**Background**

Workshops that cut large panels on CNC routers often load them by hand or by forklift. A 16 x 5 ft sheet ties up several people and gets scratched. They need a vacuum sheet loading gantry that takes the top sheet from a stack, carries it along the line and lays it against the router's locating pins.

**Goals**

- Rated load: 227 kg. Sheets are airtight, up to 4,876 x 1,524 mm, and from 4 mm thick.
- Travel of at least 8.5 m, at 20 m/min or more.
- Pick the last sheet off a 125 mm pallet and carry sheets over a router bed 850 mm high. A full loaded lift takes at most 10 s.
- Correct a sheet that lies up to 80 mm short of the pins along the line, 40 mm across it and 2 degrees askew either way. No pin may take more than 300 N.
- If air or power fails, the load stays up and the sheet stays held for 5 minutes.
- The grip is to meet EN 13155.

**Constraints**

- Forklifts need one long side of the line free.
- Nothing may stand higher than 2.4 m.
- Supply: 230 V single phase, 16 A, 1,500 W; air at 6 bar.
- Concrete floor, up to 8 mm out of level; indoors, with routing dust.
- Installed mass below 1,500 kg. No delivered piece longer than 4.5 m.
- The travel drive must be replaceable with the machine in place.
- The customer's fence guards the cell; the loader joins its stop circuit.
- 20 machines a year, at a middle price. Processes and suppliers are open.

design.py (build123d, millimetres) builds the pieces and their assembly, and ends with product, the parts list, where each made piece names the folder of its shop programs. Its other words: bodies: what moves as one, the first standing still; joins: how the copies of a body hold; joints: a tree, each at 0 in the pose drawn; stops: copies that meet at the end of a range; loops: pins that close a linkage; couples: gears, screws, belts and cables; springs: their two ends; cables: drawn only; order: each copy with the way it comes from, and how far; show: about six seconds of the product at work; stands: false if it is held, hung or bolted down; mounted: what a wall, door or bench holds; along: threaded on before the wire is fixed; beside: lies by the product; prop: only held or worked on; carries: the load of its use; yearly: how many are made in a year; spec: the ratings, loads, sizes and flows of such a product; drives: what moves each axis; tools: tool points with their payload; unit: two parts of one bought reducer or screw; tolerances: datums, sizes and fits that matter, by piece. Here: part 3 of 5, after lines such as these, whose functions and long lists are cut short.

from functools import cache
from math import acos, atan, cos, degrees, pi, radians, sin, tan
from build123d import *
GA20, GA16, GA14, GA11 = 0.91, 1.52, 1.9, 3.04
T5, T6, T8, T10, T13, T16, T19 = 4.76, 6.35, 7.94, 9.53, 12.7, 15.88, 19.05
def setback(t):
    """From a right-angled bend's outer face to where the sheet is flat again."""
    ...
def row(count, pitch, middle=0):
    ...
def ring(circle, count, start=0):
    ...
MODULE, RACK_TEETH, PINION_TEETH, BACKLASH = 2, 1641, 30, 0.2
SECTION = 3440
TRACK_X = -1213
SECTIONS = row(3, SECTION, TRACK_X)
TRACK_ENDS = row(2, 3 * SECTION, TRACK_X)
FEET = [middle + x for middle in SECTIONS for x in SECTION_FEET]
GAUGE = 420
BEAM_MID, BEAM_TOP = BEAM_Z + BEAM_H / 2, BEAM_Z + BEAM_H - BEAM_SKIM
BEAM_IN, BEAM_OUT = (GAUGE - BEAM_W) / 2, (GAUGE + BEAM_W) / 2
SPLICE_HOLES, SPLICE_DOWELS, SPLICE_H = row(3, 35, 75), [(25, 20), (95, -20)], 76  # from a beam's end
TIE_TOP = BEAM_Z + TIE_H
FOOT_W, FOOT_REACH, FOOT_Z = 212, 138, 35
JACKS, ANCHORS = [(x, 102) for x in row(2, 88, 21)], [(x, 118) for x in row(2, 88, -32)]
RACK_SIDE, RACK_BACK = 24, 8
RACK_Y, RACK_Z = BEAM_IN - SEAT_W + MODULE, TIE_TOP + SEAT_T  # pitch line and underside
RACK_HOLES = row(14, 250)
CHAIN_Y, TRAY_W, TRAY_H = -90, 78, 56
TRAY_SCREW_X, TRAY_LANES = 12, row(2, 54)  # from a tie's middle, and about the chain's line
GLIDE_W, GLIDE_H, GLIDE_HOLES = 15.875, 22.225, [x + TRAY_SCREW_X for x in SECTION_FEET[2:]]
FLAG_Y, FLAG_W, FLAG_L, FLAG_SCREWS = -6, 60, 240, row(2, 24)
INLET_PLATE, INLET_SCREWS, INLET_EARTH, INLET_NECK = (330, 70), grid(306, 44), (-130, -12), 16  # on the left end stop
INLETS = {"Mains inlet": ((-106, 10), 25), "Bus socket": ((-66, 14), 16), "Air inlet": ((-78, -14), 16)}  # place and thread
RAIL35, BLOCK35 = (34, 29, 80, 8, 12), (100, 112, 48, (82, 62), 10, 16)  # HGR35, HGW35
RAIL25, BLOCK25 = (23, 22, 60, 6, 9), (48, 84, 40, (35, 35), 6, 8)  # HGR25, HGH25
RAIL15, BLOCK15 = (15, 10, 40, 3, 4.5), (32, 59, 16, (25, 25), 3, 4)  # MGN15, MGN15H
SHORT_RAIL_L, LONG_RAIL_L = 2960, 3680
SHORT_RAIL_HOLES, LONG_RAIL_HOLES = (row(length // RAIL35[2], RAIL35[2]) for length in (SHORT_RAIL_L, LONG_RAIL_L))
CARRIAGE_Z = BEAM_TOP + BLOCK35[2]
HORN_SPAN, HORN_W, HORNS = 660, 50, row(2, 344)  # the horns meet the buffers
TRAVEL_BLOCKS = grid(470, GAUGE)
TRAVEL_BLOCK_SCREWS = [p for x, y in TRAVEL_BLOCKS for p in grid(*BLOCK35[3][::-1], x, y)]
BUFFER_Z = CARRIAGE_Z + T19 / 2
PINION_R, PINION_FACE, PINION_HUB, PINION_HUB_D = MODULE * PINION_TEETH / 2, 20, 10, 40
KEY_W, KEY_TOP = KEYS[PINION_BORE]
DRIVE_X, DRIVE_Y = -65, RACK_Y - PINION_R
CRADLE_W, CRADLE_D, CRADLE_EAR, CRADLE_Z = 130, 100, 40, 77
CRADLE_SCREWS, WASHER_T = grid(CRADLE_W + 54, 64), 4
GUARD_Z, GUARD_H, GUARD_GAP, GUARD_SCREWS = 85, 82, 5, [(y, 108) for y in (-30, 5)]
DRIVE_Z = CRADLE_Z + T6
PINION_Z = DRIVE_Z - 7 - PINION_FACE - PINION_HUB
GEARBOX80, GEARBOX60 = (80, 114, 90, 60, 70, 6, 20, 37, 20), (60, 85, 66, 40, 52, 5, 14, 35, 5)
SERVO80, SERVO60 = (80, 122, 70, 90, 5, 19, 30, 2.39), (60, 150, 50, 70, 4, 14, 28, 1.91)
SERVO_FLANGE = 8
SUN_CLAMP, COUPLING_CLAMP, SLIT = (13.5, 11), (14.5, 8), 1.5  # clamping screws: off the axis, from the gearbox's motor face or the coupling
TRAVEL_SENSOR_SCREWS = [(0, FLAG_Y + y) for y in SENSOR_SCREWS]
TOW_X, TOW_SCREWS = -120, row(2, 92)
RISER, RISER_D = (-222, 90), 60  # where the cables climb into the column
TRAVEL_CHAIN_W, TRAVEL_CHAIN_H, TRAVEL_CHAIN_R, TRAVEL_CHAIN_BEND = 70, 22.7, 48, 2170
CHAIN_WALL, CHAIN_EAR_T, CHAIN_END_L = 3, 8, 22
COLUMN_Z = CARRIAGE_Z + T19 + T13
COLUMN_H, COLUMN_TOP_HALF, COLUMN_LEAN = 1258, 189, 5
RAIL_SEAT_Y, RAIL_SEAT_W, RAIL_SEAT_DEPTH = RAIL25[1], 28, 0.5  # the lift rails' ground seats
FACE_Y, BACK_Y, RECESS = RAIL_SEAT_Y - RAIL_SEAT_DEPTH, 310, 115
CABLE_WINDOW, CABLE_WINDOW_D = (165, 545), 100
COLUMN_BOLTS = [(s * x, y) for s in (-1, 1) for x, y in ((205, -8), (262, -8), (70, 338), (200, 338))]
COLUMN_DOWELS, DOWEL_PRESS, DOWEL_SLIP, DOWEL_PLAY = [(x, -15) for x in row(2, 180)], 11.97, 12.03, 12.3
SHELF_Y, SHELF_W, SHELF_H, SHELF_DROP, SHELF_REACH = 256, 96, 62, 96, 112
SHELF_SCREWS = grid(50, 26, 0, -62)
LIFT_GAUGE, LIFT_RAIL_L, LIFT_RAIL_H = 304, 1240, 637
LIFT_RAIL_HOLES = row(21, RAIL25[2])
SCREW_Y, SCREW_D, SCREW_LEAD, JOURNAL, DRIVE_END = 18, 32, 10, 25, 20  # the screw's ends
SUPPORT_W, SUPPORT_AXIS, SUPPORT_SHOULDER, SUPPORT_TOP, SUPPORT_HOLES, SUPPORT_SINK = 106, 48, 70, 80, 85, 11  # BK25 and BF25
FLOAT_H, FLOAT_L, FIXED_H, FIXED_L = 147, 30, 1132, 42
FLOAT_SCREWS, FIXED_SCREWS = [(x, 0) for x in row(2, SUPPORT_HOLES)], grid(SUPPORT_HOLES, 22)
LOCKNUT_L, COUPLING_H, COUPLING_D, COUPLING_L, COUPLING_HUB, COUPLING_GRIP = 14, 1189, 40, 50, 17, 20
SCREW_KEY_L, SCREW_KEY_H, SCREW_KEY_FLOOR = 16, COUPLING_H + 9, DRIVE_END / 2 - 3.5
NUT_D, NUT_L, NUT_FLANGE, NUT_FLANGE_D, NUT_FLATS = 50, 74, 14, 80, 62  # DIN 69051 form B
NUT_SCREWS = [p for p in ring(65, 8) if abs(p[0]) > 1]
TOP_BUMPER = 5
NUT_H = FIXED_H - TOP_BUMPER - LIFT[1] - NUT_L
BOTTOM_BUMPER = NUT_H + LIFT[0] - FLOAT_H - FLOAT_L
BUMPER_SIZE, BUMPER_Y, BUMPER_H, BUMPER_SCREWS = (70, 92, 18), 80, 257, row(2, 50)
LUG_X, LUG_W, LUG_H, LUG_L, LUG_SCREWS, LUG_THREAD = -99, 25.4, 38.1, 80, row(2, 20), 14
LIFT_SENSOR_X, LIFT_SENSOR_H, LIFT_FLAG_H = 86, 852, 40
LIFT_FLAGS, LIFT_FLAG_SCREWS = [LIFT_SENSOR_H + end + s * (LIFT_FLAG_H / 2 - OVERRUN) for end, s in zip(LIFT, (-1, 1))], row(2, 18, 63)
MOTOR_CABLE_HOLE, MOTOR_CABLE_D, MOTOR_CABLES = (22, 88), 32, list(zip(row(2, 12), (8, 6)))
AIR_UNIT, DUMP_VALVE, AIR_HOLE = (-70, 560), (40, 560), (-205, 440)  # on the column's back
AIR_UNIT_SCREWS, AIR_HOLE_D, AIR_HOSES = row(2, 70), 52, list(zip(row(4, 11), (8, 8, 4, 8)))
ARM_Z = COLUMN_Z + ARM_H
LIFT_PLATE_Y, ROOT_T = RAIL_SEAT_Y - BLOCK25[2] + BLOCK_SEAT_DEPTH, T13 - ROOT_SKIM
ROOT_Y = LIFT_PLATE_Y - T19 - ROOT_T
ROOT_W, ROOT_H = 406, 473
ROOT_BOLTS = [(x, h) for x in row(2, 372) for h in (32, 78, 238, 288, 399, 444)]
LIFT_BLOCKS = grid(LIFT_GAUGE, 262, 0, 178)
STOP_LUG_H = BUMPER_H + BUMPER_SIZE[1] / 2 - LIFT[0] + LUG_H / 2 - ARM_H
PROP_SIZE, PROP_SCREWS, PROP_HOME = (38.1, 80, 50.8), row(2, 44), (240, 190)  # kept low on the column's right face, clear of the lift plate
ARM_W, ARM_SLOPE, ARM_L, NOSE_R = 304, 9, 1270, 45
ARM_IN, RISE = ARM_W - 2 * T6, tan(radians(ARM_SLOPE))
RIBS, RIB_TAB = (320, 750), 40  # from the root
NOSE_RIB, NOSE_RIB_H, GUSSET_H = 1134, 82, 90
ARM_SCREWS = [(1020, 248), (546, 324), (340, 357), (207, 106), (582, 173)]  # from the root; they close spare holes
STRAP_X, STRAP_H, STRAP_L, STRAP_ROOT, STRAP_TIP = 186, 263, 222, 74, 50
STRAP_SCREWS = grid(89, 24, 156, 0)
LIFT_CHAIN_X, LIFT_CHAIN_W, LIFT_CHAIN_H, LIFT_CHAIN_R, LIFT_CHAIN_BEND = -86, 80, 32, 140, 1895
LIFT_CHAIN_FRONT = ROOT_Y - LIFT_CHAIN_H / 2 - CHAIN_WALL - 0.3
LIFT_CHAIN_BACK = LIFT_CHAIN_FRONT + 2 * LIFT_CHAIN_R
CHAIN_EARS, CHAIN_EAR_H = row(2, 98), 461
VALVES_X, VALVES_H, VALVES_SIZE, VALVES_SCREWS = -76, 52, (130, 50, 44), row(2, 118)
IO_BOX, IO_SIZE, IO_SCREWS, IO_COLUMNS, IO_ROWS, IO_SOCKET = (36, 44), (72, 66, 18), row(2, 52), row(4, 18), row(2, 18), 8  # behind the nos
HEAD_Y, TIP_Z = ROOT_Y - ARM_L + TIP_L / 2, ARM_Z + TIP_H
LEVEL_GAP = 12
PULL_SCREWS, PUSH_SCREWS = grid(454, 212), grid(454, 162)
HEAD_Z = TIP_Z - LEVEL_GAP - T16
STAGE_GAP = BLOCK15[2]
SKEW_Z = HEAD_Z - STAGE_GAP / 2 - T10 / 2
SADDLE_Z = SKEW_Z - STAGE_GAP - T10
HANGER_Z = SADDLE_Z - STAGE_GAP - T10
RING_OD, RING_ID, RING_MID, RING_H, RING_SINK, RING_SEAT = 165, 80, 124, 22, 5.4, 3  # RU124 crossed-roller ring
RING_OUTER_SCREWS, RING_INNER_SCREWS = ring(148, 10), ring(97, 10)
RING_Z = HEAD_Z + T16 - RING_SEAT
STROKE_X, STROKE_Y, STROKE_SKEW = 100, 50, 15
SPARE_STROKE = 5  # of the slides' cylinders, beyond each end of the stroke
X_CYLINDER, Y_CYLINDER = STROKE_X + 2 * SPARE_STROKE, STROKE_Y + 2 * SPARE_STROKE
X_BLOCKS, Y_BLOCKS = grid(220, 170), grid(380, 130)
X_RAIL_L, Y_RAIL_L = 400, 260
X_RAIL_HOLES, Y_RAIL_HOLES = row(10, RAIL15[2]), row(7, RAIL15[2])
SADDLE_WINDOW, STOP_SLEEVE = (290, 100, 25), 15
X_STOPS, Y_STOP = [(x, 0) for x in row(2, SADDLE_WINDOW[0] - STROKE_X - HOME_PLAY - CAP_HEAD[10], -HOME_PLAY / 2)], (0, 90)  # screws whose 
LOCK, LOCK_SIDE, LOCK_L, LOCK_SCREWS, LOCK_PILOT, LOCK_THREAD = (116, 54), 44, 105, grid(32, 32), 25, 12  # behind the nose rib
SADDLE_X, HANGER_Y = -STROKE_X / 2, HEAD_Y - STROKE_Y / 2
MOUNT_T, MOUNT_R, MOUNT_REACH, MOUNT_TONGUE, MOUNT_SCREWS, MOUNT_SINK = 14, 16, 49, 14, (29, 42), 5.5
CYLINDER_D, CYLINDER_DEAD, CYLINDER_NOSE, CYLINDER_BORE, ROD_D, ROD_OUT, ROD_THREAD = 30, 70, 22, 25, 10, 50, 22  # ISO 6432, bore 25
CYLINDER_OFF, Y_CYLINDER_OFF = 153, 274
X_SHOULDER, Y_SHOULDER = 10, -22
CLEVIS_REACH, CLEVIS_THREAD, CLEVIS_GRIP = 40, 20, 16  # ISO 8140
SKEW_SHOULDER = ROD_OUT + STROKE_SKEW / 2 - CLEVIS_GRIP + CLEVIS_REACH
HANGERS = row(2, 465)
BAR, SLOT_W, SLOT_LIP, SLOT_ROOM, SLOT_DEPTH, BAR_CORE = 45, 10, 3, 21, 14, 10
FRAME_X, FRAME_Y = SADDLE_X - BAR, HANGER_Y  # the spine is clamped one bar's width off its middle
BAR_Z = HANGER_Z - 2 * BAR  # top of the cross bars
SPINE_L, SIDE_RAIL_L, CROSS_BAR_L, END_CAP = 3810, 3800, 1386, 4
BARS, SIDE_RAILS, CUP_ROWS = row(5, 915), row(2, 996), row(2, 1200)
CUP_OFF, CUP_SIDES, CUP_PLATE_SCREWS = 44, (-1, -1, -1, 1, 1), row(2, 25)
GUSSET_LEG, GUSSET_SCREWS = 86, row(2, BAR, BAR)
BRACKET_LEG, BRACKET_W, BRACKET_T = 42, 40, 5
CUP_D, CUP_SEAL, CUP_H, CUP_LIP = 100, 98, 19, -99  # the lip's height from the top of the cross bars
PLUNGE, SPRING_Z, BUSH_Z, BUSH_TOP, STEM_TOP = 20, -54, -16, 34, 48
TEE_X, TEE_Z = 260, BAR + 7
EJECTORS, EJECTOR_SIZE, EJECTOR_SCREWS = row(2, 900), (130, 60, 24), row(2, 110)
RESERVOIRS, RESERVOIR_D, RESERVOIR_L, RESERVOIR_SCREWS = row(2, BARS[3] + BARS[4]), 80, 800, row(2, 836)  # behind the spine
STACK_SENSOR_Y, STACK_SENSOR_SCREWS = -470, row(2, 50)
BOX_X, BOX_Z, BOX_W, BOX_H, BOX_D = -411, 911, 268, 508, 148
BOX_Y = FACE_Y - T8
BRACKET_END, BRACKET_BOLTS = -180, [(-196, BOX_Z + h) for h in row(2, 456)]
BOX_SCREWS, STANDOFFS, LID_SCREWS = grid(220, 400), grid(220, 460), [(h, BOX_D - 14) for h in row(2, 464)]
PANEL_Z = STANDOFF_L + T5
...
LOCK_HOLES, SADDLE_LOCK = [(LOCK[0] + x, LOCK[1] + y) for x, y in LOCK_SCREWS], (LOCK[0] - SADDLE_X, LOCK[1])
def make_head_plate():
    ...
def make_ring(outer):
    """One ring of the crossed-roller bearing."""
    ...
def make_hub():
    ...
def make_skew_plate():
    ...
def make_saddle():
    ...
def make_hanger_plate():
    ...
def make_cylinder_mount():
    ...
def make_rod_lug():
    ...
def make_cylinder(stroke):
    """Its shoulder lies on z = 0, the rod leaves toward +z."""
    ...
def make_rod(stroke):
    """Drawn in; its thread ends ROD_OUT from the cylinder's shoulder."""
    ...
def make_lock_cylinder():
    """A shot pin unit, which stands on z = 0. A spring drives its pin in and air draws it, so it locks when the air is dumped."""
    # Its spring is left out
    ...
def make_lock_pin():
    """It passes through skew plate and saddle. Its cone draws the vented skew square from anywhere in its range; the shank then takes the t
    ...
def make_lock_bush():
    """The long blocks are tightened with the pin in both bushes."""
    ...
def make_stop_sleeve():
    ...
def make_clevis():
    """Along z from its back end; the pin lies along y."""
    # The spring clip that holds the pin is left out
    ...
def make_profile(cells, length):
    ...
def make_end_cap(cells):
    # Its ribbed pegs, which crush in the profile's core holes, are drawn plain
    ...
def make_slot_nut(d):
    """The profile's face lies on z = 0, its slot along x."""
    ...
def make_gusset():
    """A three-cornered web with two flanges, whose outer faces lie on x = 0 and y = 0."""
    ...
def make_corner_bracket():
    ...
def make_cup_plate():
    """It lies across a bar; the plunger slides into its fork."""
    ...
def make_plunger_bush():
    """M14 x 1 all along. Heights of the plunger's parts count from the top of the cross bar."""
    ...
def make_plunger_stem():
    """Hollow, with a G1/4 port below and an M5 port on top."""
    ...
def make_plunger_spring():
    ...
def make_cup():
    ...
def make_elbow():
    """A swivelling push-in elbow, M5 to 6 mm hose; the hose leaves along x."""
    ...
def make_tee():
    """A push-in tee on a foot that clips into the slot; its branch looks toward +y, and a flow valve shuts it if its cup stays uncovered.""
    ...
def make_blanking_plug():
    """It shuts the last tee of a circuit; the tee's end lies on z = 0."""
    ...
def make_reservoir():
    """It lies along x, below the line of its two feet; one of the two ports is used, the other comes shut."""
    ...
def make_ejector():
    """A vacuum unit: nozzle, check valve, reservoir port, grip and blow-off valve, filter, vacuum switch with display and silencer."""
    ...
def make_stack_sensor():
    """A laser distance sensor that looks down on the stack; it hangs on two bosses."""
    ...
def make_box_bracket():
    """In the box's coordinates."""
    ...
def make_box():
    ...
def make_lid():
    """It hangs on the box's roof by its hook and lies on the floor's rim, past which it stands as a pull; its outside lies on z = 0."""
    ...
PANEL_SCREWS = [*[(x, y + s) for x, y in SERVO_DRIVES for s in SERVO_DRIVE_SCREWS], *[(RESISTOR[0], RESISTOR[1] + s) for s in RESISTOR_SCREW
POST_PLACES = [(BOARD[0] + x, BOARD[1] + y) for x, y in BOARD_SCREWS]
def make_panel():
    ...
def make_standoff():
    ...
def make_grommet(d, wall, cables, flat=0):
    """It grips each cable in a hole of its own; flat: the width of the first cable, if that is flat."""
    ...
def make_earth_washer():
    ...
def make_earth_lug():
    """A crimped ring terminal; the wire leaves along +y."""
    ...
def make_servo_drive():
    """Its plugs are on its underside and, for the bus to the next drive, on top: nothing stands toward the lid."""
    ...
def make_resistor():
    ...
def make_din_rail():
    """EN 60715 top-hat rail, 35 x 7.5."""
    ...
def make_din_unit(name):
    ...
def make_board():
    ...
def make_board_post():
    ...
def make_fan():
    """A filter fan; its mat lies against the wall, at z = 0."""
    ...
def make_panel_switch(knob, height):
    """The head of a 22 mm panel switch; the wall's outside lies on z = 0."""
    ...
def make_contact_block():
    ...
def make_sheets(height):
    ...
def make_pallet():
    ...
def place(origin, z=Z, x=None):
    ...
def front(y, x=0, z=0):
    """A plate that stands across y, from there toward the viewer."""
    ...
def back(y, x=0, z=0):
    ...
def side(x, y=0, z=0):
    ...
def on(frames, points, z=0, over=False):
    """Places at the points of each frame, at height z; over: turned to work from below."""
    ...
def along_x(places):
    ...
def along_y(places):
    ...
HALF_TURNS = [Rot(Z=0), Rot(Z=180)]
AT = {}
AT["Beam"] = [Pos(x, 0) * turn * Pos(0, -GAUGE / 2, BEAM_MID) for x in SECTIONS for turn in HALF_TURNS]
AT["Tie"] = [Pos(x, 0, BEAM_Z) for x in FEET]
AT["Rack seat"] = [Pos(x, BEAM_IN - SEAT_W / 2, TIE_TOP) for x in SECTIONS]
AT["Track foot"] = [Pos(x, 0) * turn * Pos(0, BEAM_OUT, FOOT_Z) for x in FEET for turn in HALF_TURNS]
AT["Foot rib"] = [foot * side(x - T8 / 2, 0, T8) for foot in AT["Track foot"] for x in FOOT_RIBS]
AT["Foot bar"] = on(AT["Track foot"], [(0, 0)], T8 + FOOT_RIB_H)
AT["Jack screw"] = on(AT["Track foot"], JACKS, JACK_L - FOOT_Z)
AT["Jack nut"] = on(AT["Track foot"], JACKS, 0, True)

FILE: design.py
AT["Anchor"] = on(AT["Track foot"], ANCHORS, -FOOT_Z)
AT["Anchor nut"] = on(AT["Track foot"], ANCHORS, T8)
AT["Splice plate"] = [Pos(x, 0) * turn * front(-BEAM_OUT, 0, BEAM_MID) for x in row(2, SECTION, TRACK_X) for turn in HALF_TURNS]
AT["End stop"] = [Pos(x, 0) * turn * side(-setback(T10), 0, BEAM_MID) for x, turn in zip(TRACK_ENDS, HALF_TURNS)]
AT["Splice bolt"] = on(AT["Splice plate"], [(s * x, 0) for s in (-1, 1) for x in SPLICE_HOLES], T10)
AT["Splice dowel"] = on(AT["Splice plate"], [(s * x, z) for s in (-1, 1) for x, z in SPLICE_DOWELS], T10 - 20)
AT["End stop bolt"] = [place((end - s * x, j * (BEAM_OUT + T10), BEAM_MID), j * Y) for s, end in zip((-1, 1), TRACK_ENDS) for j in (-1, 1) for x in SPLICE_HOLES]
AT["Buffer"] = on(AT["End stop"], [(y, BUFFER_Z - BEAM_MID) for y in HORNS], T10)
RAIL_RUNS = [Pos(TRACK_X, 0) * turn * Pos(-1.5 * SECTION, -GAUGE / 2, BEAM_TOP) for turn in HALF_TURNS]
AT["Short travel rail"] = on(RAIL_RUNS, [(SHORT_RAIL_L / 2, 0)])
AT["Travel rail"] = on(RAIL_RUNS, along_x(row(2, LONG_RAIL_L, SHORT_RAIL_L + LONG_RAIL_L)))
AT["Travel rail screw"] = [p for rail, places in (("Short travel rail", SHORT_RAIL_HOLES), ("Travel rail", LONG_RAIL_HOLES)) for p in on(AT[rail], along_x(places), RAIL35[1] - RAIL35[4])]
AT["Rack"] = [Pos(TRACK_X, RACK_Y, RACK_Z)]
AT["Rack screw"] = on(AT["Rack"], [(middle + x, RACK_SIDE - MODULE - RACK_BACK) for middle in row(3, SECTION) for x in RACK_HOLES], RACK_SIDE - 7)
AT["Chain tray"] = [Pos(x, CHAIN_Y, TIE_TOP) * turn for x in SECTIONS for turn in HALF_TURNS]
AT["Glide bar"] = on([AT["Chain tray"][i] for i in (1, 0, 3)], along_y(TRAY_LANES), GA14)
AT["Glide screw"] = on(AT["Glide bar"], along_x(GLIDE_HOLES), GLIDE_H)
AT["Travel flag"] = [Pos(x, FLAG_Y, TIE_TOP) * turn for x, turn in zip((FEET[0], FEET[-1]), HALF_TURNS[::-1])]
AT["Travel flag screw"] = on(AT["Travel flag"], along_y(FLAG_SCREWS), T6)
AT["Inlet plate"] = on(AT["End stop"][0], [(0, 0)], -GA11)
AT["Inlet plate screw"] = on(AT["Inlet plate"], INLET_SCREWS, 0, True)
AT.update({name: on(AT["Inlet plate"], [at], 0, True) for name, (at, _) in INLETS.items()})
AT["Mains inlet nut"], AT["Bulkhead nut"] = (on(inlets, [(0, 0)], -GA11, True) for inlets in (AT["Mains inlet"], AT["Bus socket"] + AT["Air inlet"]))
TRAVEL_CHAIN_Z = TIE_TOP + GA14 + TRAVEL_CHAIN_H / 2 + TRAVEL_CHAIN_R
AT["Travel chain"] = [front(CHAIN_Y, TRAVEL_CHAIN_BEND, TRAVEL_CHAIN_Z)]
AT["Chain end screw"] = on(Pos(TRACK_X + TRAY_SCREW_X, CHAIN_Y, TIE_TOP), along_y(TRAY_LANES), GA14 + CHAIN_WALL)

# ---- Carriage and travel drive
CARRIAGE = Pos(0, 0, CARRIAGE_Z)
PINION_TURN = 90 + degrees((DRIVE_X - TRACK_X) % (pi * MODULE) / PINION_R) - 180 / PINION_TEETH
AT["Travel block"] = [Pos(x, y, BEAM_TOP) for x, y in TRAVEL_BLOCKS]
AT["Carriage plate"] = [CARRIAGE]
AT["Travel block screw"] = on(CARRIAGE, TRAVEL_BLOCK_SCREWS, T19)
AT["Travel chain end"] = on(CARRIAGE, [(TOW_X, CHAIN_Y)], 0, True)
AT["Tow screw"] = on(CARRIAGE, [(TOW_X, CHAIN_Y + y) for y in TOW_SCREWS], T19)
AT["Tow nut"] = on(AT["Travel chain end"], along_y(TOW_SCREWS), CHAIN_EAR_T)
AT["Travel sensor"] = on(CARRIAGE, [(0, FLAG_Y)], 0, True)
AT["Travel sensor screw"] = on(CARRIAGE, TRAVEL_SENSOR_SCREWS, T19)
AT["Riser bush"] = on(CARRIAGE, [RISER])
AT["Cradle"] = [Pos(DRIVE_X, DRIVE_Y, CRADLE_Z)]
AT["Cradle nut"] = on(CARRIAGE * Pos(DRIVE_X, DRIVE_Y), CRADLE_SCREWS, -T6, True)
AT["Pinion guard"] = [back(DRIVE_Y - CRADLE_D / 2 - setback(GA14), DRIVE_X, GUARD_Z)]
AT["Guard screw"] = [place((DRIVE_X + s * (CRADLE_W / 2 + GA14), DRIVE_Y + y, z), s * X) for s in (-1, 1) for y, z in GUARD_SCREWS]
AT["Cradle washer"] = on(CARRIAGE * Pos(DRIVE_X, DRIVE_Y), CRADLE_SCREWS, T19)
AT["Cradle screw"] = on(AT["Cradle washer"], [(0, 0)], WASHER_T)
AT["Travel gearbox"] = AT["Travel gearbox input"] = [Pos(DRIVE_X, DRIVE_Y, DRIVE_Z)]
AT["Travel gearbox output"] = [AT["Travel gearbox"][0] * Rot(Z=PINION_TURN)]
AT["Travel gearbox screw"] = on(AT["Cradle"], ring(GEARBOX80[4], 4, 45), 0, True)
AT["Travel motor"] = AT["Travel rotor"] = on(AT["Travel gearbox"], [(0, 0)], GEARBOX80[1])
AT["Travel motor screw"] = on(AT["Travel motor"], ring(SERVO80[3], 4, 45), SERVO_FLANGE)
AT["Travel clamp screw"] = [AT["Travel gearbox input"][0] * place((SUN_CLAMP[0], 3, GEARBOX80[1] - SUN_CLAMP[1]), Y)]
AT["Pinion"] = [Pos(DRIVE_X, DRIVE_Y, PINION_Z) * Rot(Z=PINION_TURN)]
AT["Pinion set screw"] = [AT["Pinion"][0] * place((KEY_TOP - 0.3 + 8, 0, PINION_FACE + PINION_HUB / 2), X)]

# ---- Column and lift drive
COLUMN, LIFT_AXIS = Pos(0, 0, COLUMN_Z), Pos(0, SCREW_Y, COLUMN_Z)
AT["Column foot"] = [Pos(0, 0, COLUMN_Z - T13)]
AT["Column bolt"] = on(COLUMN, COLUMN_BOLTS)
AT["Column dowel"] = on(COLUMN, COLUMN_DOWELS, -28)
AT["Right face"], AT["Left face"] = [front(FACE_Y + T13, 0, COLUMN_Z)], [back(FACE_Y, 0, COLUMN_Z)]
AT["Right side"] = [side(column_half(0), 0, COLUMN_Z) * Rot(X=-COLUMN_LEAN)]
AT["Left side"] = [side(-column_half(0), 0, COLUMN_Z) * Rot(X=COLUMN_LEAN) * Pos(0, 0, -T8)]
AT["Right web"], AT["Left web"] = [side(RECESS, 0, COLUMN_Z)], [side(-RECESS - T6, 0, COLUMN_Z)]
AT["Column back"] = [front(BACK_Y, 0, COLUMN_Z)]
AT["Column top"] = [COLUMN * Pos(0, 0, COLUMN_H - T13)]
AT["Lower bar"], AT["Upper bar"] = ([front(SCREW_Y + SUPPORT_AXIS + GA20 + T19, 0, COLUMN_Z + h)] for h in (FLOAT_H + FLOAT_L / 2, FIXED_H + FIXED_L / 2))
AT["Shelf"] = on(AT["Right side"], [(SHELF_Y, SHELF_H)], T8)
AT["Shelf screw"] = on(AT["Shelf"], SHELF_SCREWS, T6)
AT["Arm prop"] = [front(FACE_Y, PROP_HOME[0], COLUMN_Z + PROP_HOME[1])]
AT["Prop screw"] = on(AT["Arm prop"], along_y(PROP_SCREWS), PROP_SIZE[2])
AT["Window bush"], AT["Motor grommet"] = on(AT["Left side"], [CABLE_WINDOW]), on(AT["Column top"], [MOTOR_CABLE_HOLE])
AT["Lift rail"] = [place((x, RAIL_SEAT_Y, COLUMN_Z + LIFT_RAIL_H), -Y, Z) for x in row(2, LIFT_GAUGE)]
AT["Lift rail screw"] = on(AT["Lift rail"], along_x(LIFT_RAIL_HOLES), RAIL25[1] - RAIL25[4])
AT["Floating support"] = AT["Floating rings"] = [LIFT_AXIS * Pos(0, 0, FLOAT_H)]
AT["Fixed support"] = AT["Fixed rings"] = [LIFT_AXIS * Pos(0, 0, FIXED_H)]
AT["Support shim"] = on(AT["Lower bar"], [(0, 0)], T19) + on(AT["Upper bar"], [(0, h) for _, h in FIXED_SCREWS[:2]], T19)
AT["Support screw"] = [p for bar, screws in (("Lower bar", FLOAT_SCREWS), ("Upper bar", FIXED_SCREWS)) for p in on(AT[bar], screws, T19 + GA20 + SUPPORT_SHOULDER - SUPPORT_SINK)]
AT["Ball screw"] = [LIFT_AXIS]
AT["Screw locknut"] = [LIFT_AXIS * Pos(0, 0, FIXED_H + FIXED_L)]
AT["Screw key"] = [LIFT_AXIS * side(SCREW_KEY_FLOOR, 0, SCREW_KEY_H)]
AT["Top bumper"], AT["Bottom bumper"] = ([LIFT_AXIS * Pos(0, 0, h)] for h in (FIXED_H - TOP_BUMPER, FLOAT_H + FLOAT_L))
AT["Coupling"] = [LIFT_AXIS * Pos(0, 0, COUPLING_H) * Rot(Z=180)]
AT["Coupling screw"] = [AT["Coupling"][0] * place((COUPLING_CLAMP[0], 3, z), Y) for z in (COUPLING_CLAMP[1], COUPLING_L - COUPLING_CLAMP[1])]
AT["Lift gearbox"] = AT["Lift gearbox input"] = AT["Lift gearbox output"] = [LIFT_AXIS * Pos(0, 0, COLUMN_H)]
AT["Lift gearbox screw"] = on(AT["Lift gearbox"], ring(GEARBOX60[4], 4, 45), -T13, True)
AT["Lift motor"] = AT["Lift rotor"] = on(AT["Lift gearbox"], [(0, 0)], GEARBOX60[1])
AT["Lift motor screw"] = on(AT["Lift motor"], ring(SERVO60[3], 4, 45), SERVO_FLANGE)
AT["Lift clamp screw"] = [AT["Lift gearbox input"][0] * place((SUN_CLAMP[0], 3, GEARBOX60[1] - SUN_CLAMP[1]), Y)]
AT["Bumper"] = [side(-RECESS, BUMPER_Y, COLUMN_Z + BUMPER_H)]
AT["Bumper screw"] = on(AT["Bumper"], along_y(BUMPER_SCREWS), BUMPER_SIZE[2] - 8)

AT["Lift flag"] = [place((RECESS, 0, COLUMN_Z + h), -X, Y) for h in LIFT_FLAGS]
AT["Lift flag screw"] = on(AT["Lift flag"], along_x(LIFT_FLAG_SCREWS), GA11)
AT["Air unit"], AT["Dump valve"] = ([back(BACK_Y, x, COLUMN_Z + h)] for x, h in (AIR_UNIT, DUMP_VALVE))
AT["Hose grommet"] = on(AT["Column back"], [AIR_HOLE])
AT["Air unit screw"] = on(AT["Air unit"] + AT["Dump valve"], along_x(AIR_UNIT_SCREWS), 3)
AT["Lift chain"] = [place((LIFT_CHAIN_X, LIFT_CHAIN_FRONT + LIFT_CHAIN_R, LIFT_CHAIN_BEND), -X, Z)]
AT["Chain foot screw"] = on(COLUMN, [(LIFT_CHAIN_X + x, LIFT_CHAIN_BACK) for x in CHAIN_EARS], COLUMN_H + CHAIN_EAR_T)

# ---- Control box
BOX = front(BOX_Y, BOX_X, BOX_Z)
PANEL = BOX * Pos(0, 0, PANEL_Z)
LEFT_WALL, RIGHT_WALL = BOX * side(-BOX_W / 2), BOX * side(BOX_W / 2 - GA16)
AT["Box bracket"] = [BOX * Pos(0, 0, -T8)]
AT["Bracket bolt"] = on(front(BOX_Y), BRACKET_BOLTS)
AT["Box"] = [BOX]
AT["Grommet"] = on(BOX, [BOX_CABLE_HOLE])
AT["Standoff"], AT["Box screw"] = on(BOX, STANDOFFS), on(BOX, BOX_SCREWS, GA16)
AT["Panel"] = [PANEL * Pos(0, 0, -T5)]
AT["Standoff screw"] = on(PANEL, STANDOFFS)
AT["Travel servo drive"], AT["Lift servo drive"] = (on(PANEL, [p]) for p in SERVO_DRIVES)
AT["Braking resistor"] = on(PANEL, [RESISTOR])
AT["DIN rail"] = on(PANEL, [(0, DIN_Y)])
AT["Panel screw"] = on(PANEL, PANEL_SCREWS, 3) + on(AT["DIN rail"], along_x(DIN_SCREWS), 1)
AT.update({name: on(PANEL, [(unit[0], DIN_Y)]) for name, unit in DIN_UNITS.items()})
AT["Board post"] = on(PANEL, POST_PLACES)
AT["Interface board"] = on(PANEL, [BOARD], BOARD_POST)
AT["Board screw"] = on(PANEL, POST_PLACES, BOARD_POST + BOARD_T)
AT["Fan"] = on(LEFT_WALL, [FAN], GA16)
AT["Fan screw"] = on(LEFT_WALL * Pos(*FAN), FAN_SCREWS, 0, True)
AT["Stop button"] = AT["Stop contacts"] = on(LEFT_WALL, [STOP_BUTTON], 0, True)
AT["Isolator knob"] = AT["Isolator"] = on(LEFT_WALL, [ISOLATOR], 0, True)
AT["Sounder head"] = AT["Sounder"] = on(LEFT_WALL, [SOUNDER], 0, True)
AT["Lid"] = [BOX * Pos(0, 0, BOX_D) * Rot(Y=180)]
AT["Lid nut"] = on(LEFT_WALL, LID_SCREWS, 2 * GA16 + LID_PLAY) + on(RIGHT_WALL, LID_SCREWS, -GA16 - LID_PLAY, True)
AT["Lid screw"] = on(LEFT_WALL, LID_SCREWS, 0, True) + on(RIGHT_WALL, LID_SCREWS, GA16)
# Earth points: the inlet plate, the panel, the box's floor and the lid
AT["Earth washer"] = [*on(AT["Inlet plate"], [INLET_EARTH], GA11), *on(PANEL, [PANEL_EARTH]), BOX * place((BOX_EARTH[0], GA16 - BOX_H / 2, BOX_EARTH[1]), Y, -X),
    *on(AT["Lid"], [LID_EARTH], GA16)]
AT["Earth lug"] = on(AT["Earth washer"], [(0, 0)], EARTH_WASHER_T)
AT["Earth screw"], AT["Earth stud"] = on(AT["Earth lug"][:3], [(0, 0)], EARTH_LUG_T), on(AT["Lid"], [LID_EARTH])
AT["Earth nut"] = on(AT["Inlet plate"], [INLET_EARTH], 0, True) + on(AT["Earth washer"][2], [(0, 0)], -GA16, True) + on(AT["Earth lug"][3], [(0, 0)], EARTH_LUG_T)

# ---- Arm
LIFT_PLATE, ROOT = front(LIFT_PLATE_Y, 0, ARM_Z), front(ROOT_Y + ROOT_T, 0, ARM_Z)
SEEN_FROM_SIDE = side(0, ROOT_Y, ARM_Z)
AT["Lift block"] = [place((x, RAIL_SEAT_Y, ARM_Z + h), -Y, Z) for x, h in LIFT_BLOCKS]
AT["Ball nut"] = [LIFT_AXIS * Pos(0, 0, NUT_H)]
AT["Nut housing"] = on(AT["Ball nut"], [(0, 0)], NUT_FLANGE)
AT["Ball nut screw"] = on(AT["Ball nut"], NUT_SCREWS, 0, True)
AT["Lift plate"] = [LIFT_PLATE]
AT["Lift sensor screw"], AT["Lift block screw"], AT["Stop lug screw"], AT["Housing screw"] = (on(LIFT_PLATE, places, T19) for places in SUNK_IN_LIFT_PLATE.values())
AT["Stop lug"] = on(LIFT_PLATE, [(LUG_X, STOP_LUG_H)])
AT["Lift sensor"] = [place((LIFT_SENSOR_X, LIFT_PLATE_Y, COLUMN_Z + LIFT_SENSOR_H), Y, Z)]
AT["Sensor bush"] = on(LIFT_PLATE, [SENSOR_CABLE_HOLE])
AT["Arm root"] = [ROOT]
STRAP_BOLTS = [(x, h) for x, h in ROOT_BOLTS if x > 0 and abs(h - STRAP_H) < STRAP_ROOT]
AT["Root bolt"] = on(ROOT, [p for p in ROOT_BOLTS if p not in STRAP_BOLTS], ROOT_T)
AT["Strap"] = on(ROOT, [(STRAP_X, STRAP_H)], ROOT_T)
AT["Strap bolt"] = on(ROOT, STRAP_BOLTS, ROOT_T + T8)
AT["Strap screw"] = on(AT["Strap"], STRAP_SCREWS, T8)
AT["Arm side"] = [SEEN_FROM_SIDE * Pos(0, 0, x) for x in (-ARM_W / 2, ARM_IN / 2)]
AT["Arm screw"] = on(AT["Arm side"][0], [(-x, h) for x, h in ARM_SCREWS], 0, True) + on(AT["Arm side"][1], [(-x, h) for x, h in ARM_SCREWS], T6)
AT["Arm top"] = [SEEN_FROM_SIDE * TOP_SKIN * place((0, T5 / 2, 0), -Y, -Z)]
AT["Arm bottom"] = [SEEN_FROM_SIDE * BOTTOM_SKIN * place((0, -T5 / 2, 0), Y, Z)]
AT["Root rib"], AT["Middle rib"] = ([front(ROOT_Y - y, 0, ARM_Z + ROOT_H / 2)] for y in RIBS)
AT["Nose rib"] = [front(ROOT_Y - NOSE_RIB, 0, TIP_Z + T13)]
AT["Tip plate"] = [Pos(0, HEAD_Y, TIP_Z)]
AT["Tip gusset"] = [Pos(0, ROOT_Y - NOSE_RIB - T6 / 2, TIP_Z + T13) * turn * front(T10 / 2, ARM_W / 2) for turn in HALF_TURNS]
AT["Valve terminal"] = on(AT["Nose rib"], [(VALVES_X, VALVES_H)], T6)
AT["Valve screw"] = on(AT["Valve terminal"], along_x(VALVES_SCREWS), 12)
AT["Sensor box"] = on(AT["Nose rib"], [IO_BOX], 0, True)
AT["Sensor box screw"] = on(AT["Nose rib"], [(IO_BOX[0], IO_BOX[1] + h) for h in IO_SCREWS], T6)
AT["Lift chain end"] = [ROOT * Pos(LIFT_CHAIN_X, CHAIN_EAR_H, ROOT_T) * Rot(Z=90)]
AT["Chain ear screw"] = on(ROOT, [(LIFT_CHAIN_X + x, CHAIN_EAR_H) for x in CHAIN_EARS], ROOT_T + CHAIN_EAR_T)

# ---- Head
HEAD, SKEW_TABLE = Pos(0, HEAD_Y, HEAD_Z), Pos(0, HEAD_Y, SKEW_Z)
SADDLE, HANGER = Pos(SADDLE_X, HEAD_Y, SADDLE_Z), Pos(SADDLE_X, HANGER_Y, HANGER_Z)
AT["Head plate"], AT["Skew plate"], AT["Saddle"], AT["Hanger plate"] = [HEAD], [SKEW_TABLE], [SADDLE], [HANGER]
AT["Pull screw"] = on(AT["Tip plate"], PULL_SCREWS, T13)
AT["Push screw"] = on(AT["Tip plate"], PUSH_SCREWS, 30 - LEVEL_GAP)
AT["Outer ring"] = AT["Inner ring"] = [Pos(0, HEAD_Y, RING_Z)]
AT["Outer ring screw"], AT["Inner ring screw"] = (on(AT["Outer ring"], screws, RING_H - RING_SINK) for screws in (RING_OUTER_SCREWS, RING_INNER_SCREWS))
AT["Hub"] = on(SKEW_TABLE, [(0, 0)], T10)
AT["Long rail"] = on(SKEW_TABLE, along_y(row(2, 2 * X_BLOCKS[3][1])), 0, True)
AT["Cross rail"] = [SADDLE * place((x, 0, 0), -Z, Y) for x in row(2, 2 * Y_BLOCKS[3][0])]
AT["Long rail screw"] = on(AT["Long rail"], along_x(X_RAIL_HOLES), RAIL15[1] - RAIL15[4])
AT["Cross rail screw"] = on(AT["Cross rail"], along_x(Y_RAIL_HOLES), RAIL15[1] - RAIL15[4])
AT["Long block"] = on(SADDLE, X_BLOCKS, T10 + STAGE_GAP, True)
AT["Cross block"] = [HANGER * place((x, y, T10 + STAGE_GAP), -Z, Y) for x, y in Y_BLOCKS]
AT["Long block screw"], AT["Cross block screw"] = on(SADDLE, X_BLOCK_SCREWS, 0, True), on(HANGER, Y_BLOCK_SCREWS, 0, True)
AT["Skew cylinder"] = [HEAD * place((SKEW_SHOULDER, CYLINDER_OFF, -STAGE_GAP / 2), -X, Y)]
AT["Long cylinder"] = [SKEW_TABLE * place((X_SHOULDER, -CYLINDER_OFF, -STAGE_GAP / 2), -X, -Y)]
AT["Cross cylinder"] = [SADDLE * place((Y_CYLINDER_OFF, Y_SHOULDER, -STAGE_GAP / 2), -Y, X)]
AT["Skew rod"], AT["Long rod"], AT["Cross rod"] = (on(AT[f"{name} cylinder"], [(0, 0)], out) for name, out in (("Skew", STROKE_SKEW / 2), ("Long", STROKE_X + SPARE_STROKE),
    ("Cross", STROKE_Y + SPARE_STROKE)))
AT["Cylinder mount"] = on(AT["Skew cylinder"], [(0, 0)], MOUNT_T, True) + AT["Long cylinder"] + AT["Cross cylinder"]
AT["Nose nut"] = on(AT["Skew cylinder"] + AT["Long cylinder"] + AT["Cross cylinder"], [(0, 0)], MOUNT_T)
AT["Mount screw"] = [f * place((-x, STAGE_GAP / 2 - MOUNT_TONGUE + MOUNT_SINK, MOUNT_T / 2), -Y) for f in AT["Cylinder mount"] for x in MOUNT_SCREWS]
AT["Rod lug"] = on(AT["Long rod"] + AT["Cross rod"], [(0, 0)], ROD_OUT, True)
AT["Long lug screw"], AT["Cross lug screw"] = on(SADDLE, X_LUG_SCREWS, 0, True), on(HANGER, Y_LUG_SCREWS, 0, True)
AT["Clevis"] = on(AT["Skew rod"], [(0, 0)], ROD_OUT - CLEVIS_GRIP)
AT["Rod nut"] = on(AT["Rod lug"], [(0, 0)], MOUNT_T) + on(AT["Clevis"], [(0, 0)], 0, True)
AT["Clevis pin"] = [HEAD * Pos(0, CYLINDER_OFF, -STAGE_GAP / 2 - 10)]
AT["Lock cylinder"] = AT["Lock pin"] = on(HEAD, [LOCK], T16)
AT["Lock screw"] = on(HEAD, LOCK_HOLES, 0, True)
AT["Lock bush"] = on(SKEW_TABLE, [LOCK]) + on(SADDLE, [SADDLE_LOCK])
AT["Stop sleeve"] = on(SKEW_TABLE, X_STOPS, 0, True) + on(SADDLE, [Y_STOP], 0, True)
AT["Stop screw"] = on(AT["Stop sleeve"], [(0, 0)], STOP_SLEEVE)

# ---- Cup frame
FRAME = Pos(FRAME_X, FRAME_Y, BAR_Z)
AT["Spine"] = [FRAME * side(0, 0, BAR)]
AT["Side rail"] = [FRAME * side(0, y, BAR / 2) for y in SIDE_RAILS]
AT["Cross bar"] = [FRAME * back(0, x, -BAR / 2) for x in BARS]
ends = lambda bars, length: [p for bar in bars for p in (bar * Pos(0, 0, length / 2), bar * Rot(X=180) * Pos(0, 0, length / 2))]
AT["Spine cap"] = ends(AT["Spine"], SPINE_L)
AT["Bar cap"] = ends(AT["Side rail"], SIDE_RAIL_L) + ends(AT["Cross bar"], CROSS_BAR_L)
BAR_GUSSETS = [FRAME * Pos(x, 0) * turn * place((-BAR / 2, -BAR, 0), X, Z) for x in BARS for turn in HALF_TURNS]
HEAD_GUSSETS = [HANGER * Pos(x, 0) * turn * place((BAR / 2, -BAR, 0), -X, -Z) for x in HANGERS for turn in HALF_TURNS]
AT["Gusset"] = BAR_GUSSETS + HEAD_GUSSETS
AT["Corner bracket"] = [FRAME * Pos(x, y) * turn * place((BAR / 2, 0, 0), Y, X) for x in BARS for y in SIDE_RAILS for turn in HALF_TURNS]
AT["Cup plate"] = [FRAME * Pos(x, y) * Rot(Z=90 - 90 * s) for y in CUP_ROWS for x, s in zip(BARS, CUP_SIDES)]
AT["Ejector"] = [FRAME * back(BAR, x, 1.5 * BAR) for x in EJECTORS]
AT["Reservoir"] = [FRAME * back(BAR, x, 1.5 * BAR) for x in RESERVOIRS]
AT["Stack sensor"] = [FRAME * place((0, STACK_SENSOR_Y, -BAR), -Z, Y)]
# Each slot nut lies with its x along the slot.
ON_SPINE = [g * place((s, 0, BAR / 2), Y, Z) for g in AT["Gusset"] for s in GUSSET_SCREWS]
ON_BARS = [g * place((0, s, BAR / 2), X, Y) for g in BAR_GUSSETS for s in GUSSET_SCREWS]
UNDER_RAILS, BESIDE_BARS = [b * place((BAR / 2, 0, 0), Y, X) for b in AT["Corner bracket"]], [b * place((0, BAR / 2, 0), X, Z) for b in AT["Corner bracket"]]
UNDER_PLATES = [p * Rot(Z=90) for p in on(AT["Cup plate"], along_y(CUP_PLATE_SCREWS))]
AT["Slot nut"] = ON_SPINE + ON_BARS + UNDER_RAILS + BESIDE_BARS + UNDER_PLATES
AT["Gusset screw"] = on(ON_SPINE[:20] + ON_BARS, [(0, 0)], T5)
AT["Head gusset screw"] = on(ON_SPINE[20:], [(0, 0)], T5)
AT["Hanger screw"] = on(HANGER, HANGER_SCREWS, -T5, True)
AT["Bracket screw"] = on(UNDER_RAILS + BESIDE_BARS, [(0, 0)], BRACKET_T)
AT["Cup plate screw"] = on(UNDER_PLATES, [(0, 0)], T5)
AT["Small slot nut"] = on(AT["Ejector"], along_x(EJECTOR_SCREWS)) + on(AT["Stack sensor"], along_x(STACK_SENSOR_SCREWS)) + on(AT["Reservoir"], along_x(RESERVOIR_SCREWS))
AT["Ejector screw"] = on(AT["Small slot nut"][:4], [(0, 0)], 6)
AT["Stack sensor screw"] = on(AT["Small slot nut"][4:6], [(0, 0)], 10)
AT["Reservoir screw"] = on(AT["Small slot nut"][6:], [(0, 0)], 4)
CUPS = [(FRAME_X + x + s * CUP_OFF, FRAME_Y + y) for y in CUP_ROWS for x, s in zip(BARS, CUP_SIDES)]
AT["Plunger bush"] = AT["Plunger stem"] = on(Pos(0, 0, BAR_Z), CUPS)
for name, z in (("Plunger nut", BUSH_Z), ("Plunger lock nut", T5), ("Plunger collar", BUSH_TOP), ("Plunger spring", SPRING_Z), ("Cup", CUP_LIP), ("Elbow", STEM_TOP)):
    AT[name] = on(Pos(0, 0, BAR_Z), CUPS, z)
AT["Elbow"] = [p * Rot(Z=180 * (i % 5 == 4)) for i, p in enumerate(AT["Elbow"])]
TEES = [x + TEE_X for x in BARS[:4]] + [BARS[4] - TEE_X / 2]
AT["Tee"] = [FRAME * Pos(x, y, BAR) * Rot(Z=180 * (y < 0)) for y in SIDE_RAILS for x in TEES]
AT["Blanking plug"] = [FRAME * side(TEES[3] + 13, y, TEE_Z) for y in SIDE_RAILS]

# ---- The work
AT["Sheet stack"] = [Pos(STACK_X, STACK_Y, PALLET_H)]
AT["Top sheet"] = on(AT["Sheet stack"], [(0, 0)], STACK_H)
AT["Pallet"] = [Pos(x, PALLET_Y) for x in row(3, PALLET_L, PALLET_X)]


def put(name, piece):
    return [location * piece for location in AT[name]]


if __name__ == "__main__":
    assembly = Compound(children=[
        *put("Beam", make_beam()),  # Beam
        *put("Tie", make_tie()),  # Tie
        *put("Rack seat", make_rack_seat()),  # Rack seat
        *put("Track foot", make_track_foot()),  # Track foot
        *put("Foot rib", make_foot_rib()),  # Foot rib
        *put("Foot bar", make_foot_bar()),  # Foot bar
        *put("Jack screw", make_hex_bolt(16, 100)),  # Jack screw
        *put("Jack nut", make_nut(16, 24, 14.8)),  # Jack nut
        *put("Anchor", make_anchor()),  # Anchor
        *put("Anchor nut", make_nut(12, 18, 10.8)),  # Anchor nut
        *put("Splice plate", make_splice_plate()),  # Splice plate
        *put("Splice bolt", make_hex_bolt(8, 20)),  # Splice bolt
        *put("Splice dowel", make_dowel(12, 20)),  # Splice dowel
        *put("End stop", make_end_stop()),  # End stop
        *put("End stop bolt", make_hex_bolt(8, 20)),  # End stop bolt
        *put("Buffer", make_buffer()),  # Buffer
        *put("Travel rail", make_rail(RAIL35, LONG_RAIL_L, LONG_RAIL_HOLES)),  # Travel rail
        *put("Short travel rail", make_rail(RAIL35, SHORT_RAIL_L, SHORT_RAIL_HOLES)),  # Short travel rail
        *put("Travel rail screw", make_cap_screw(8, 25)),  # Travel rail screw
        *put("Rack", make_rack()),  # Rack
        *put("Rack screw", make_cap_screw(6, 25)),  # Rack screw
        *put("Chain tray", make_chain_tray()),  # Chain tray
        *put("Glide bar", make_glide_bar()),  # Glide bar
        *put("Glide screw", make_sunk_screw(6, 35)),  # Glide screw
        *put("Travel flag", make_travel_flag()),  # Travel flag
        *put("Travel flag screw", make_button_screw(6, 16)),  # Travel flag screw
        *put("Inlet plate", make_inlet_plate()),  # Inlet plate
        *put("Inlet plate screw", make_button_screw(6, 12)),  # Inlet plate screw
        *put("Mains inlet", make_inlet("Mains inlet", 26, 20, 18)),  # Mains inlet
        *put("Bus socket", make_inlet("Bus socket", 14, 12, 10)),  # Bus socket
        *put("Air inlet", make_inlet("Air inlet", 14, 8, 14 + INLET_NECK)),  # Air inlet
        *put("Mains inlet nut", make_nut(25, 30, 6)),  # Mains inlet nut
        *put("Bulkhead nut", make_nut(16, 19, 4)),  # Bulkhead nut
        *put("Travel chain", make_travel_chain()),  # Travel chain
        *put("Chain end screw", make_button_screw(6, 12)),  # Chain end screw
        *put("Sheet stack", make_sheets(STACK_H)),  # Sheet stack
        *put("Pallet", make_pallet()),  # Pallet
        *put("Top sheet", make_sheets(SHEET_T)),  # Top sheet
        *put("Travel block", make_block(RAIL35, BLOCK35)),  # Travel block
        *put("Carriage plate", make_carriage_plate()),  # Carriage plate
        *put("Travel block screw", make_cap_screw(10, 30)),  # Travel block screw
        *put("Travel chain end", make_chain_end(TRAVEL_CHAIN_W, TRAVEL_CHAIN_H, TOW_SCREWS, 6)),  # Travel chain end
        *put("Tow screw", make_cap_screw(6, 35)),  # Tow screw
        *put("Tow nut", make_nut(6, 10, 7)),  # Tow nut
        *put("Travel sensor", make_sensor()),  # Travel sensor
        *put("Travel sensor screw", make_sunk_screw(5, 30)),  # Travel sensor screw
        *put("Riser bush", make_bush(RISER_D, T19)),  # Riser bush
        *put("Cradle", make_cradle()),  # Cradle
        *put("Cradle nut", make_nut(10, 17, 8)),  # Cradle nut
        *put("Cradle washer", make_washer()),  # Cradle washer
        *put("Cradle screw", make_cap_screw(10, 40)),  # Cradle screw
        *put("Pinion guard", make_pinion_guard()),  # Pinion guard
        *put("Guard screw", make_button_screw(5, 8)),  # Guard screw
        *put("Travel gearbox", make_gearbox(GEARBOX80, SERVO80)),  # Travel gearbox
        *put("Travel gearbox screw", make_cap_screw(6, 16)),  # Travel gearbox screw
        *put("Travel motor", make_servo(SERVO80)),  # Travel motor
        *put("Travel motor screw", make_cap_screw(5, 16)),  # Travel motor screw
        *put("Column foot", make_column_foot()),  # Column foot
        *put("Column bolt", make_hex_bolt(16, 30)),  # Column bolt
        *put("Column dowel", make_dowel(12, 28)),  # Column dowel
        *put("Right face", make_column_face(False)),  # Right face
        *put("Left face", make_column_face(True)),  # Left face
        *put("Right side", make_column_side(True)),  # Right side
        *put("Left side", make_column_side(False)),  # Left side
        *put("Right web", make_column_web(True)),  # Right web
        *put("Left web", make_column_web(False)),  # Left web
        *put("Column back", make_column_back()),  # Column back

        *put("Column top", make_column_top()),  # Column top
        *put("Lower bar", make_lower_bar()),  # Lower bar
        *put("Upper bar", make_upper_bar()),  # Upper bar
        *put("Shelf", make_shelf()),  # Shelf
        *put("Shelf screw", make_button_screw(8, 14)),  # Shelf screw
        *put("Arm prop", make_arm_prop()),  # Arm prop
        *put("Prop screw", make_cap_screw(10, 65)),  # Prop screw
        *put("Window bush", make_bush(CABLE_WINDOW_D, T8)),  # Window bush
        *put("Motor grommet", make_grommet(MOTOR_CABLE_D, T13, [((x, 0), d) for x, d in MOTOR_CABLES])),  # Motor grommet
        *put("Lift rail", make_rail(RAIL25, LIFT_RAIL_L, LIFT_RAIL_HOLES)),  # Lift rail
        *put("Lift rail screw", make_cap_screw(6, 25)),  # Lift rail screw
        *put("Floating support", make_support(FLOAT_L, FLOAT_SCREWS)),  # Floating support
        *put("Fixed support", make_support(FIXED_L, FIXED_SCREWS)),  # Fixed support
        *put("Support shim", make_support_shim()),  # Support shim
        *put("Support screw", make_cap_screw(10, 70)),  # Support screw
        *put("Top bumper", make_buffer_ring(TOP_BUMPER)),  # Top bumper
        *put("Bottom bumper", make_buffer_ring(BOTTOM_BUMPER)),  # Bottom bumper
        *put("Lift gearbox", make_gearbox(GEARBOX60, SERVO60)),  # Lift gearbox
        *put("Lift gearbox screw", make_cap_screw(5, 20)),  # Lift gearbox screw
        *put("Lift motor", make_servo(SERVO60)),  # Lift motor
        *put("Lift motor screw", make_cap_screw(4, 16)),  # Lift motor screw
        *put("Bumper", make_bumper()),  # Bumper
        *put("Bumper screw", make_cap_screw(6, 16)),  # Bumper screw
        *put("Lift flag", make_lift_flag()),  # Lift flag
        *put("Lift flag screw", make_button_screw(5, 10)),  # Lift flag screw
        *put("Air unit", make_air_unit()),  # Air unit
        *put("Dump valve", make_dump_valve()),  # Dump valve
        *put("Air unit screw", make_button_screw(6, 10)),  # Air unit screw
        *put("Hose grommet", make_grommet(AIR_HOLE_D, T6, [((x, 0), d) for x, d in AIR_HOSES])),  # Hose grommet
        *put("Lift chain", make_lift_chain()),  # Lift chain
        *put("Chain foot screw", make_cap_screw(5, 20)),  # Chain foot screw
        *put("Box bracket", make_box_bracket()),  # Box bracket
        *put("Bracket bolt", make_cap_screw(10, 20)),  # Bracket bolt
        *put("Box", make_box()),  # Box
        *put("Grommet", make_grommet(BOX_CABLE_D, GA16, BOX_CABLES, MAINS_W)),  # Grommet
        *put("Standoff", make_standoff()),  # Standoff
        *put("Panel", make_panel()),  # Panel
        *put("Standoff screw", make_cap_screw(6, 12)),  # Standoff screw
        *put("Box screw", make_button_screw(6, 10)),  # Box screw
        *put("Travel servo drive", make_servo_drive()),  # Travel servo drive
        *put("Lift servo drive", make_servo_drive()),  # Lift servo drive
        *put("Braking resistor", make_resistor()),  # Braking resistor
        *put("DIN rail", make_din_rail()),  # DIN rail
        *put("Panel screw", make_button_screw(4, 8)),  # Panel screw
        *put("Breaker", make_din_unit("Breaker")),  # Breaker
        *put("Contactor", make_din_unit("Contactor")),  # Contactor
        *put("Power supply", make_din_unit("Power supply")),  # Power supply
        *put("Safety relay", make_din_unit("Safety relay")),  # Safety relay
        *put("Terminals", make_din_unit("Terminals")),  # Terminals
        *put("Board post", make_board_post()),  # Board post
        *put("Interface board", make_board()),  # Interface board
        *put("Board screw", make_cap_screw(3, 6)),  # Board screw
        *put("Fan", make_fan()),  # Fan
        *put("Fan screw", make_button_screw(4, 10)),  # Fan screw
        *put("Stop button", make_panel_switch(40, 30)),  # Stop button
        *put("Stop contacts", make_contact_block()),  # Stop contacts
        *put("Isolator knob", make_panel_switch(34, 26)),  # Isolator knob
        *put("Isolator", make_contact_block()),  # Isolator
        *put("Sounder head", make_panel_switch(30, 24)),  # Sounder head
        *put("Sounder", make_contact_block()),  # Sounder
        *put("Lid", make_lid()),  # Lid
        *put("Lid nut", make_clinch_nut()),  # Lid nut
        *put("Lid screw", make_button_screw(4, 8)),  # Lid screw
        *put("Earth stud", make_stud()),  # Earth stud
        *put("Travel gearbox output", make_gearbox_output(GEARBOX80)),  # Travel gearbox output
        *put("Pinion", make_pinion()),  # Pinion
        *put("Pinion set screw", make_set_screw()),  # Pinion set screw
        *put("Travel rotor", make_rotor(SERVO80)),  # Travel rotor
        *put("Travel gearbox input", make_gearbox_input(GEARBOX80, SERVO80)),  # Travel gearbox input
        *put("Travel clamp screw", make_cap_screw(4, 10)),  # Travel clamp screw
        *put("Ball screw", make_ball_screw()),  # Ball screw
        *put("Floating rings", make_support_rings(FLOAT_L, JOURNAL - 0.02)),  # Floating rings
        *put("Fixed rings", make_support_rings(FIXED_L, JOURNAL)),  # Fixed rings
        *put("Screw locknut", make_nut(JOURNAL, 35, LOCKNUT_L)),  # Screw locknut
        *put("Screw key", make_key()),  # Screw key
        *put("Coupling", make_coupling()),  # Coupling
        *put("Coupling screw", make_cap_screw(4, 12)),  # Coupling screw
        *put("Lift gearbox output", make_gearbox_output(GEARBOX60)),  # Lift gearbox output
        *put("Lift rotor", make_rotor(SERVO60)),  # Lift rotor
        *put("Lift gearbox input", make_gearbox_input(GEARBOX60, SERVO60)),  # Lift gearbox input
        *put("Lift clamp screw", make_cap_screw(4, 10)),  # Lift clamp screw
        *put("Lift block", make_block(RAIL25, BLOCK25)),  # Lift block
        *put("Ball nut", make_ball_nut()),  # Ball nut
        *put("Nut housing", make_nut_housing()),  # Nut housing
        *put("Ball nut screw", make_button_screw(8, 30)),  # Ball nut screw
        *put("Lift plate", make_lift_plate()),  # Lift plate
        *put("Lift block screw", make_sunk_screw(6, 25)),  # Lift block screw
        *put("Housing screw", make_sunk_screw(10, 35)),  # Housing screw
        *put("Stop lug", make_stop_lug()),  # Stop lug
        *put("Stop lug screw", make_sunk_screw(8, 30)),  # Stop lug screw
        *put("Lift sensor", make_sensor()),  # Lift sensor
        *put("Lift sensor screw", make_sunk_screw(5, 30)),  # Lift sensor screw
        *put("Sensor bush", make_bush(SENSOR_CABLE_D, T19)),  # Sensor bush
        *put("Arm root", make_arm_root()),  # Arm root
        *put("Root bolt", make_cap_screw(12, 30)),  # Root bolt
        *put("Strap", make_strap()),  # Strap
        *put("Strap bolt", make_cap_screw(12, 35)),  # Strap bolt
        *put("Strap screw", make_cap_screw(6, 8)),  # Strap screw
        *put("Arm side", make_arm_side()),  # Arm side
        *put("Arm screw", make_button_screw(6, 8)),  # Arm screw
        *put("Arm top", make_arm_top()),  # Arm top
        *put("Arm bottom", make_arm_bottom()),  # Arm bottom
        *put("Root rib", make_arm_rib(RIBS[0])),  # Root rib
        *put("Middle rib", make_arm_rib(RIBS[1])),  # Middle rib
        *put("Nose rib", make_nose_rib()),  # Nose rib
        *put("Tip plate", make_tip_plate()),  # Tip plate
        *put("Tip gusset", make_tip_gusset()),  # Tip gusset
        *put("Valve terminal", make_valves()),  # Valve terminal
        *put("Valve screw", make_cap_screw(5, 20)),  # Valve screw
        *put("Sensor box", make_sensor_box()),  # Sensor box
        *put("Sensor box screw", make_button_screw(5, 16)),  # Sensor box screw
        *put("Lift chain end", make_chain_end(LIFT_CHAIN_W, LIFT_CHAIN_H, CHAIN_EARS, 5)),  # Lift chain end
        *put("Chain ear screw", make_cap_screw(5, 16)),  # Chain ear screw
        *put("Head plate", make_head_plate()),  # Head plate
        *put("Pull screw", make_cap_screw(10, 40)),  # Pull screw
        *put("Push screw", make_cap_screw(10, 30)),  # Push screw
        *put("Outer ring", make_ring(True)),  # Outer ring
        *put("Outer ring screw", make_cap_screw(5, 25)),  # Outer ring screw
        *put("Skew cylinder", make_cylinder(STROKE_SKEW)),  # Skew cylinder
        *put("Skew rod", make_rod(STROKE_SKEW)),  # Skew rod
        *put("Clevis", make_clevis()),  # Clevis
        *put("Clevis pin", make_dowel(10, 20)),  # Clevis pin
        *put("Lock cylinder", make_lock_cylinder()),  # Lock cylinder
        *put("Lock pin", make_lock_pin()),  # Lock pin
        *put("Lock screw", make_sunk_screw(5, 25)),  # Lock screw
        *put("Lock bush", make_lock_bush()),  # Lock bush
        *put("Stop sleeve", make_stop_sleeve()),  # Stop sleeve
        *put("Stop screw", make_cap_screw(10, 25)),  # Stop screw
        *put("Inner ring", make_ring(False)),  # Inner ring
        *put("Inner ring screw", make_cap_screw(5, 40)),  # Inner ring screw
        *put("Hub", make_hub()),  # Hub
        *put("Skew plate", make_skew_plate()),  # Skew plate
        *put("Long rail", make_rail(RAIL15, X_RAIL_L, X_RAIL_HOLES)),  # Long rail
        *put("Long rail screw", make_cap_screw(3, 12)),  # Long rail screw
        *put("Long cylinder", make_cylinder(X_CYLINDER)),  # Long cylinder
        *put("Long block", make_block(RAIL15, BLOCK15)),  # Long block
        *put("Long block screw", make_locking_screw()),  # Long block screw
        *put("Saddle", make_saddle()),  # Saddle
        *put("Long rod", make_rod(X_CYLINDER)),  # Long rod
        *put("Long lug screw", make_cap_screw(5, 20)),  # Long lug screw
        *put("Cross rail", make_rail(RAIL15, Y_RAIL_L, Y_RAIL_HOLES)),  # Cross rail
        *put("Cross rail screw", make_cap_screw(3, 12)),  # Cross rail screw
        *put("Cross cylinder", make_cylinder(Y_CYLINDER)),  # Cross cylinder
        *put("Earth washer", make_earth_washer()),  # Earth washer
        *put("Earth lug", make_earth_lug()),  # Earth lug
        *put("Earth screw", make_button_screw(5, 10)),  # Earth screw
        *put("Earth nut", make_nut(5, 8, 4.7)),  # Earth nut
        *put("Cylinder mount", make_cylinder_mount()),  # Cylinder mount
        *put("Nose nut", make_nut(CYLINDER_NOSE, 27, 8)),  # Nose nut
        *put("Mount screw", make_cap_screw(5, 16)),  # Mount screw
        *put("Rod lug", make_rod_lug()),  # Rod lug
        *put("Rod nut", make_nut(ROD_D, 16, 5)),  # Rod nut
        *put("Cross block", make_block(RAIL15, BLOCK15)),  # Cross block
        *put("Cross block screw", make_locking_screw()),  # Cross block screw
        *put("Hanger plate", make_hanger_plate()),  # Hanger plate
        *put("Cross rod", make_rod(Y_CYLINDER)),  # Cross rod
        *put("Cross lug screw", make_sunk_screw(5, 20)),  # Cross lug screw
        *put("Spine", make_profile(2, SPINE_L)),  # Spine
        *put("Side rail", make_profile(1, SIDE_RAIL_L)),  # Side rail
        *put("Cross bar", make_profile(1, CROSS_BAR_L)),  # Cross bar
        *put("Spine cap", make_end_cap(2)),  # Spine cap
        *put("Bar cap", make_end_cap(1)),  # Bar cap
        *put("Gusset", make_gusset()),  # Gusset
        *put("Corner bracket", make_corner_bracket()),  # Corner bracket
        *put("Slot nut", make_slot_nut(8)),  # Slot nut
        *put("Gusset screw", make_button_screw(8, 16)),  # Gusset screw
        *put("Head gusset screw", make_button_screw(8, 16)),  # Head gusset screw
        *put("Hanger screw", make_button_screw(8, 14)),  # Hanger screw
        *put("Bracket screw", make_button_screw(8, 16)),  # Bracket screw
        *put("Cup plate", make_cup_plate()),  # Cup plate
        *put("Cup plate screw", make_button_screw(8, 16)),  # Cup plate screw
        *put("Plunger bush", make_plunger_bush()),  # Plunger bush
        *put("Plunger nut", make_nut(14, 19, -BUSH_Z)),  # Plunger nut
        *put("Plunger lock nut", make_nut(14, 21, 7)),  # Plunger lock nut
        *put("Plunger spring", make_plunger_spring()),  # Plunger spring
        *put("Tee", make_tee()),  # Tee
        *put("Blanking plug", make_blanking_plug()),  # Blanking plug
        *put("Reservoir", make_reservoir()),  # Reservoir
        *put("Reservoir screw", make_cap_screw(6, 16)),  # Reservoir screw
        *put("Ejector", make_ejector()),  # Ejector
        *put("Small slot nut", make_slot_nut(6)),  # Small slot nut
        *put("Ejector screw", make_cap_screw(6, 16)),  # Ejector screw
        *put("Stack sensor", make_stack_sensor()),  # Stack sensor
        *put("Stack sensor screw", make_cap_screw(6, 20)),  # Stack sensor screw
        *put("Plunger stem", make_plunger_stem()),  # Plunger stem
        *put("Plunger collar", make_nut(8, 17, 6)),  # Plunger collar
        *put("Cup", make_cup()),  # Cup
        *put("Elbow", make_elbow()),  # Elbow
    ])


# ======================================================================== Materials and bought units

STEEL, SHEET, ALUMINIUM, PROFILE = "mild steel S235", "steel DC01", "aluminium 6061-T6", "aluminium 6063-T6"
STRONG_STEEL, GEAR_STEEL, BENDING_ALUMINIUM = "structural steel S355", "steel C45", "aluminium 5052-H32"
BLACK, PALE, ORANGE, CAP, CHAIN = "#29292b paint", "#c9c5bf paint", "#e8961e plastic", "#c4c3c0 plastic", "#1f1f21 plastic"
ANODISED, ZINC, BRIGHT = "aluminium", "zinc steel", "stainless steel"
TRAVEL_MOTOR = "servo motor 230 V 750 W 2.39 N m 3000 rpm, with 24 V holding brake and absolute encoder"
LIFT_MOTOR = "servo motor 230 V 600 W 1.91 N m 3000 rpm (6000 at most), with 24 V holding brake of 3.5 N m and absolute encoder"
TRAVEL_GEARBOX = "planetary gearbox size 80, 20:1, with taper-roller output bearings for 5.5 kN radial"
SERVO_DRIVE = "servo drive 230 V 750 W, 5 A rated and 15 A peak, with {}, DC link terminals, limit input, brake output with varistor and safe torque off"
LOCK_UNIT = "shot pin air cylinder 32 x 50, hardened 16 mm pin, sprung out, with reed switches"
BALL_SCREW, PLUNGER, CLEVIS = "ball screw 32 x 10 with flanged nut", "spring plunger M14x1, stroke 20, G1/4", "rod clevis M10x1.25 with clip-in pin"
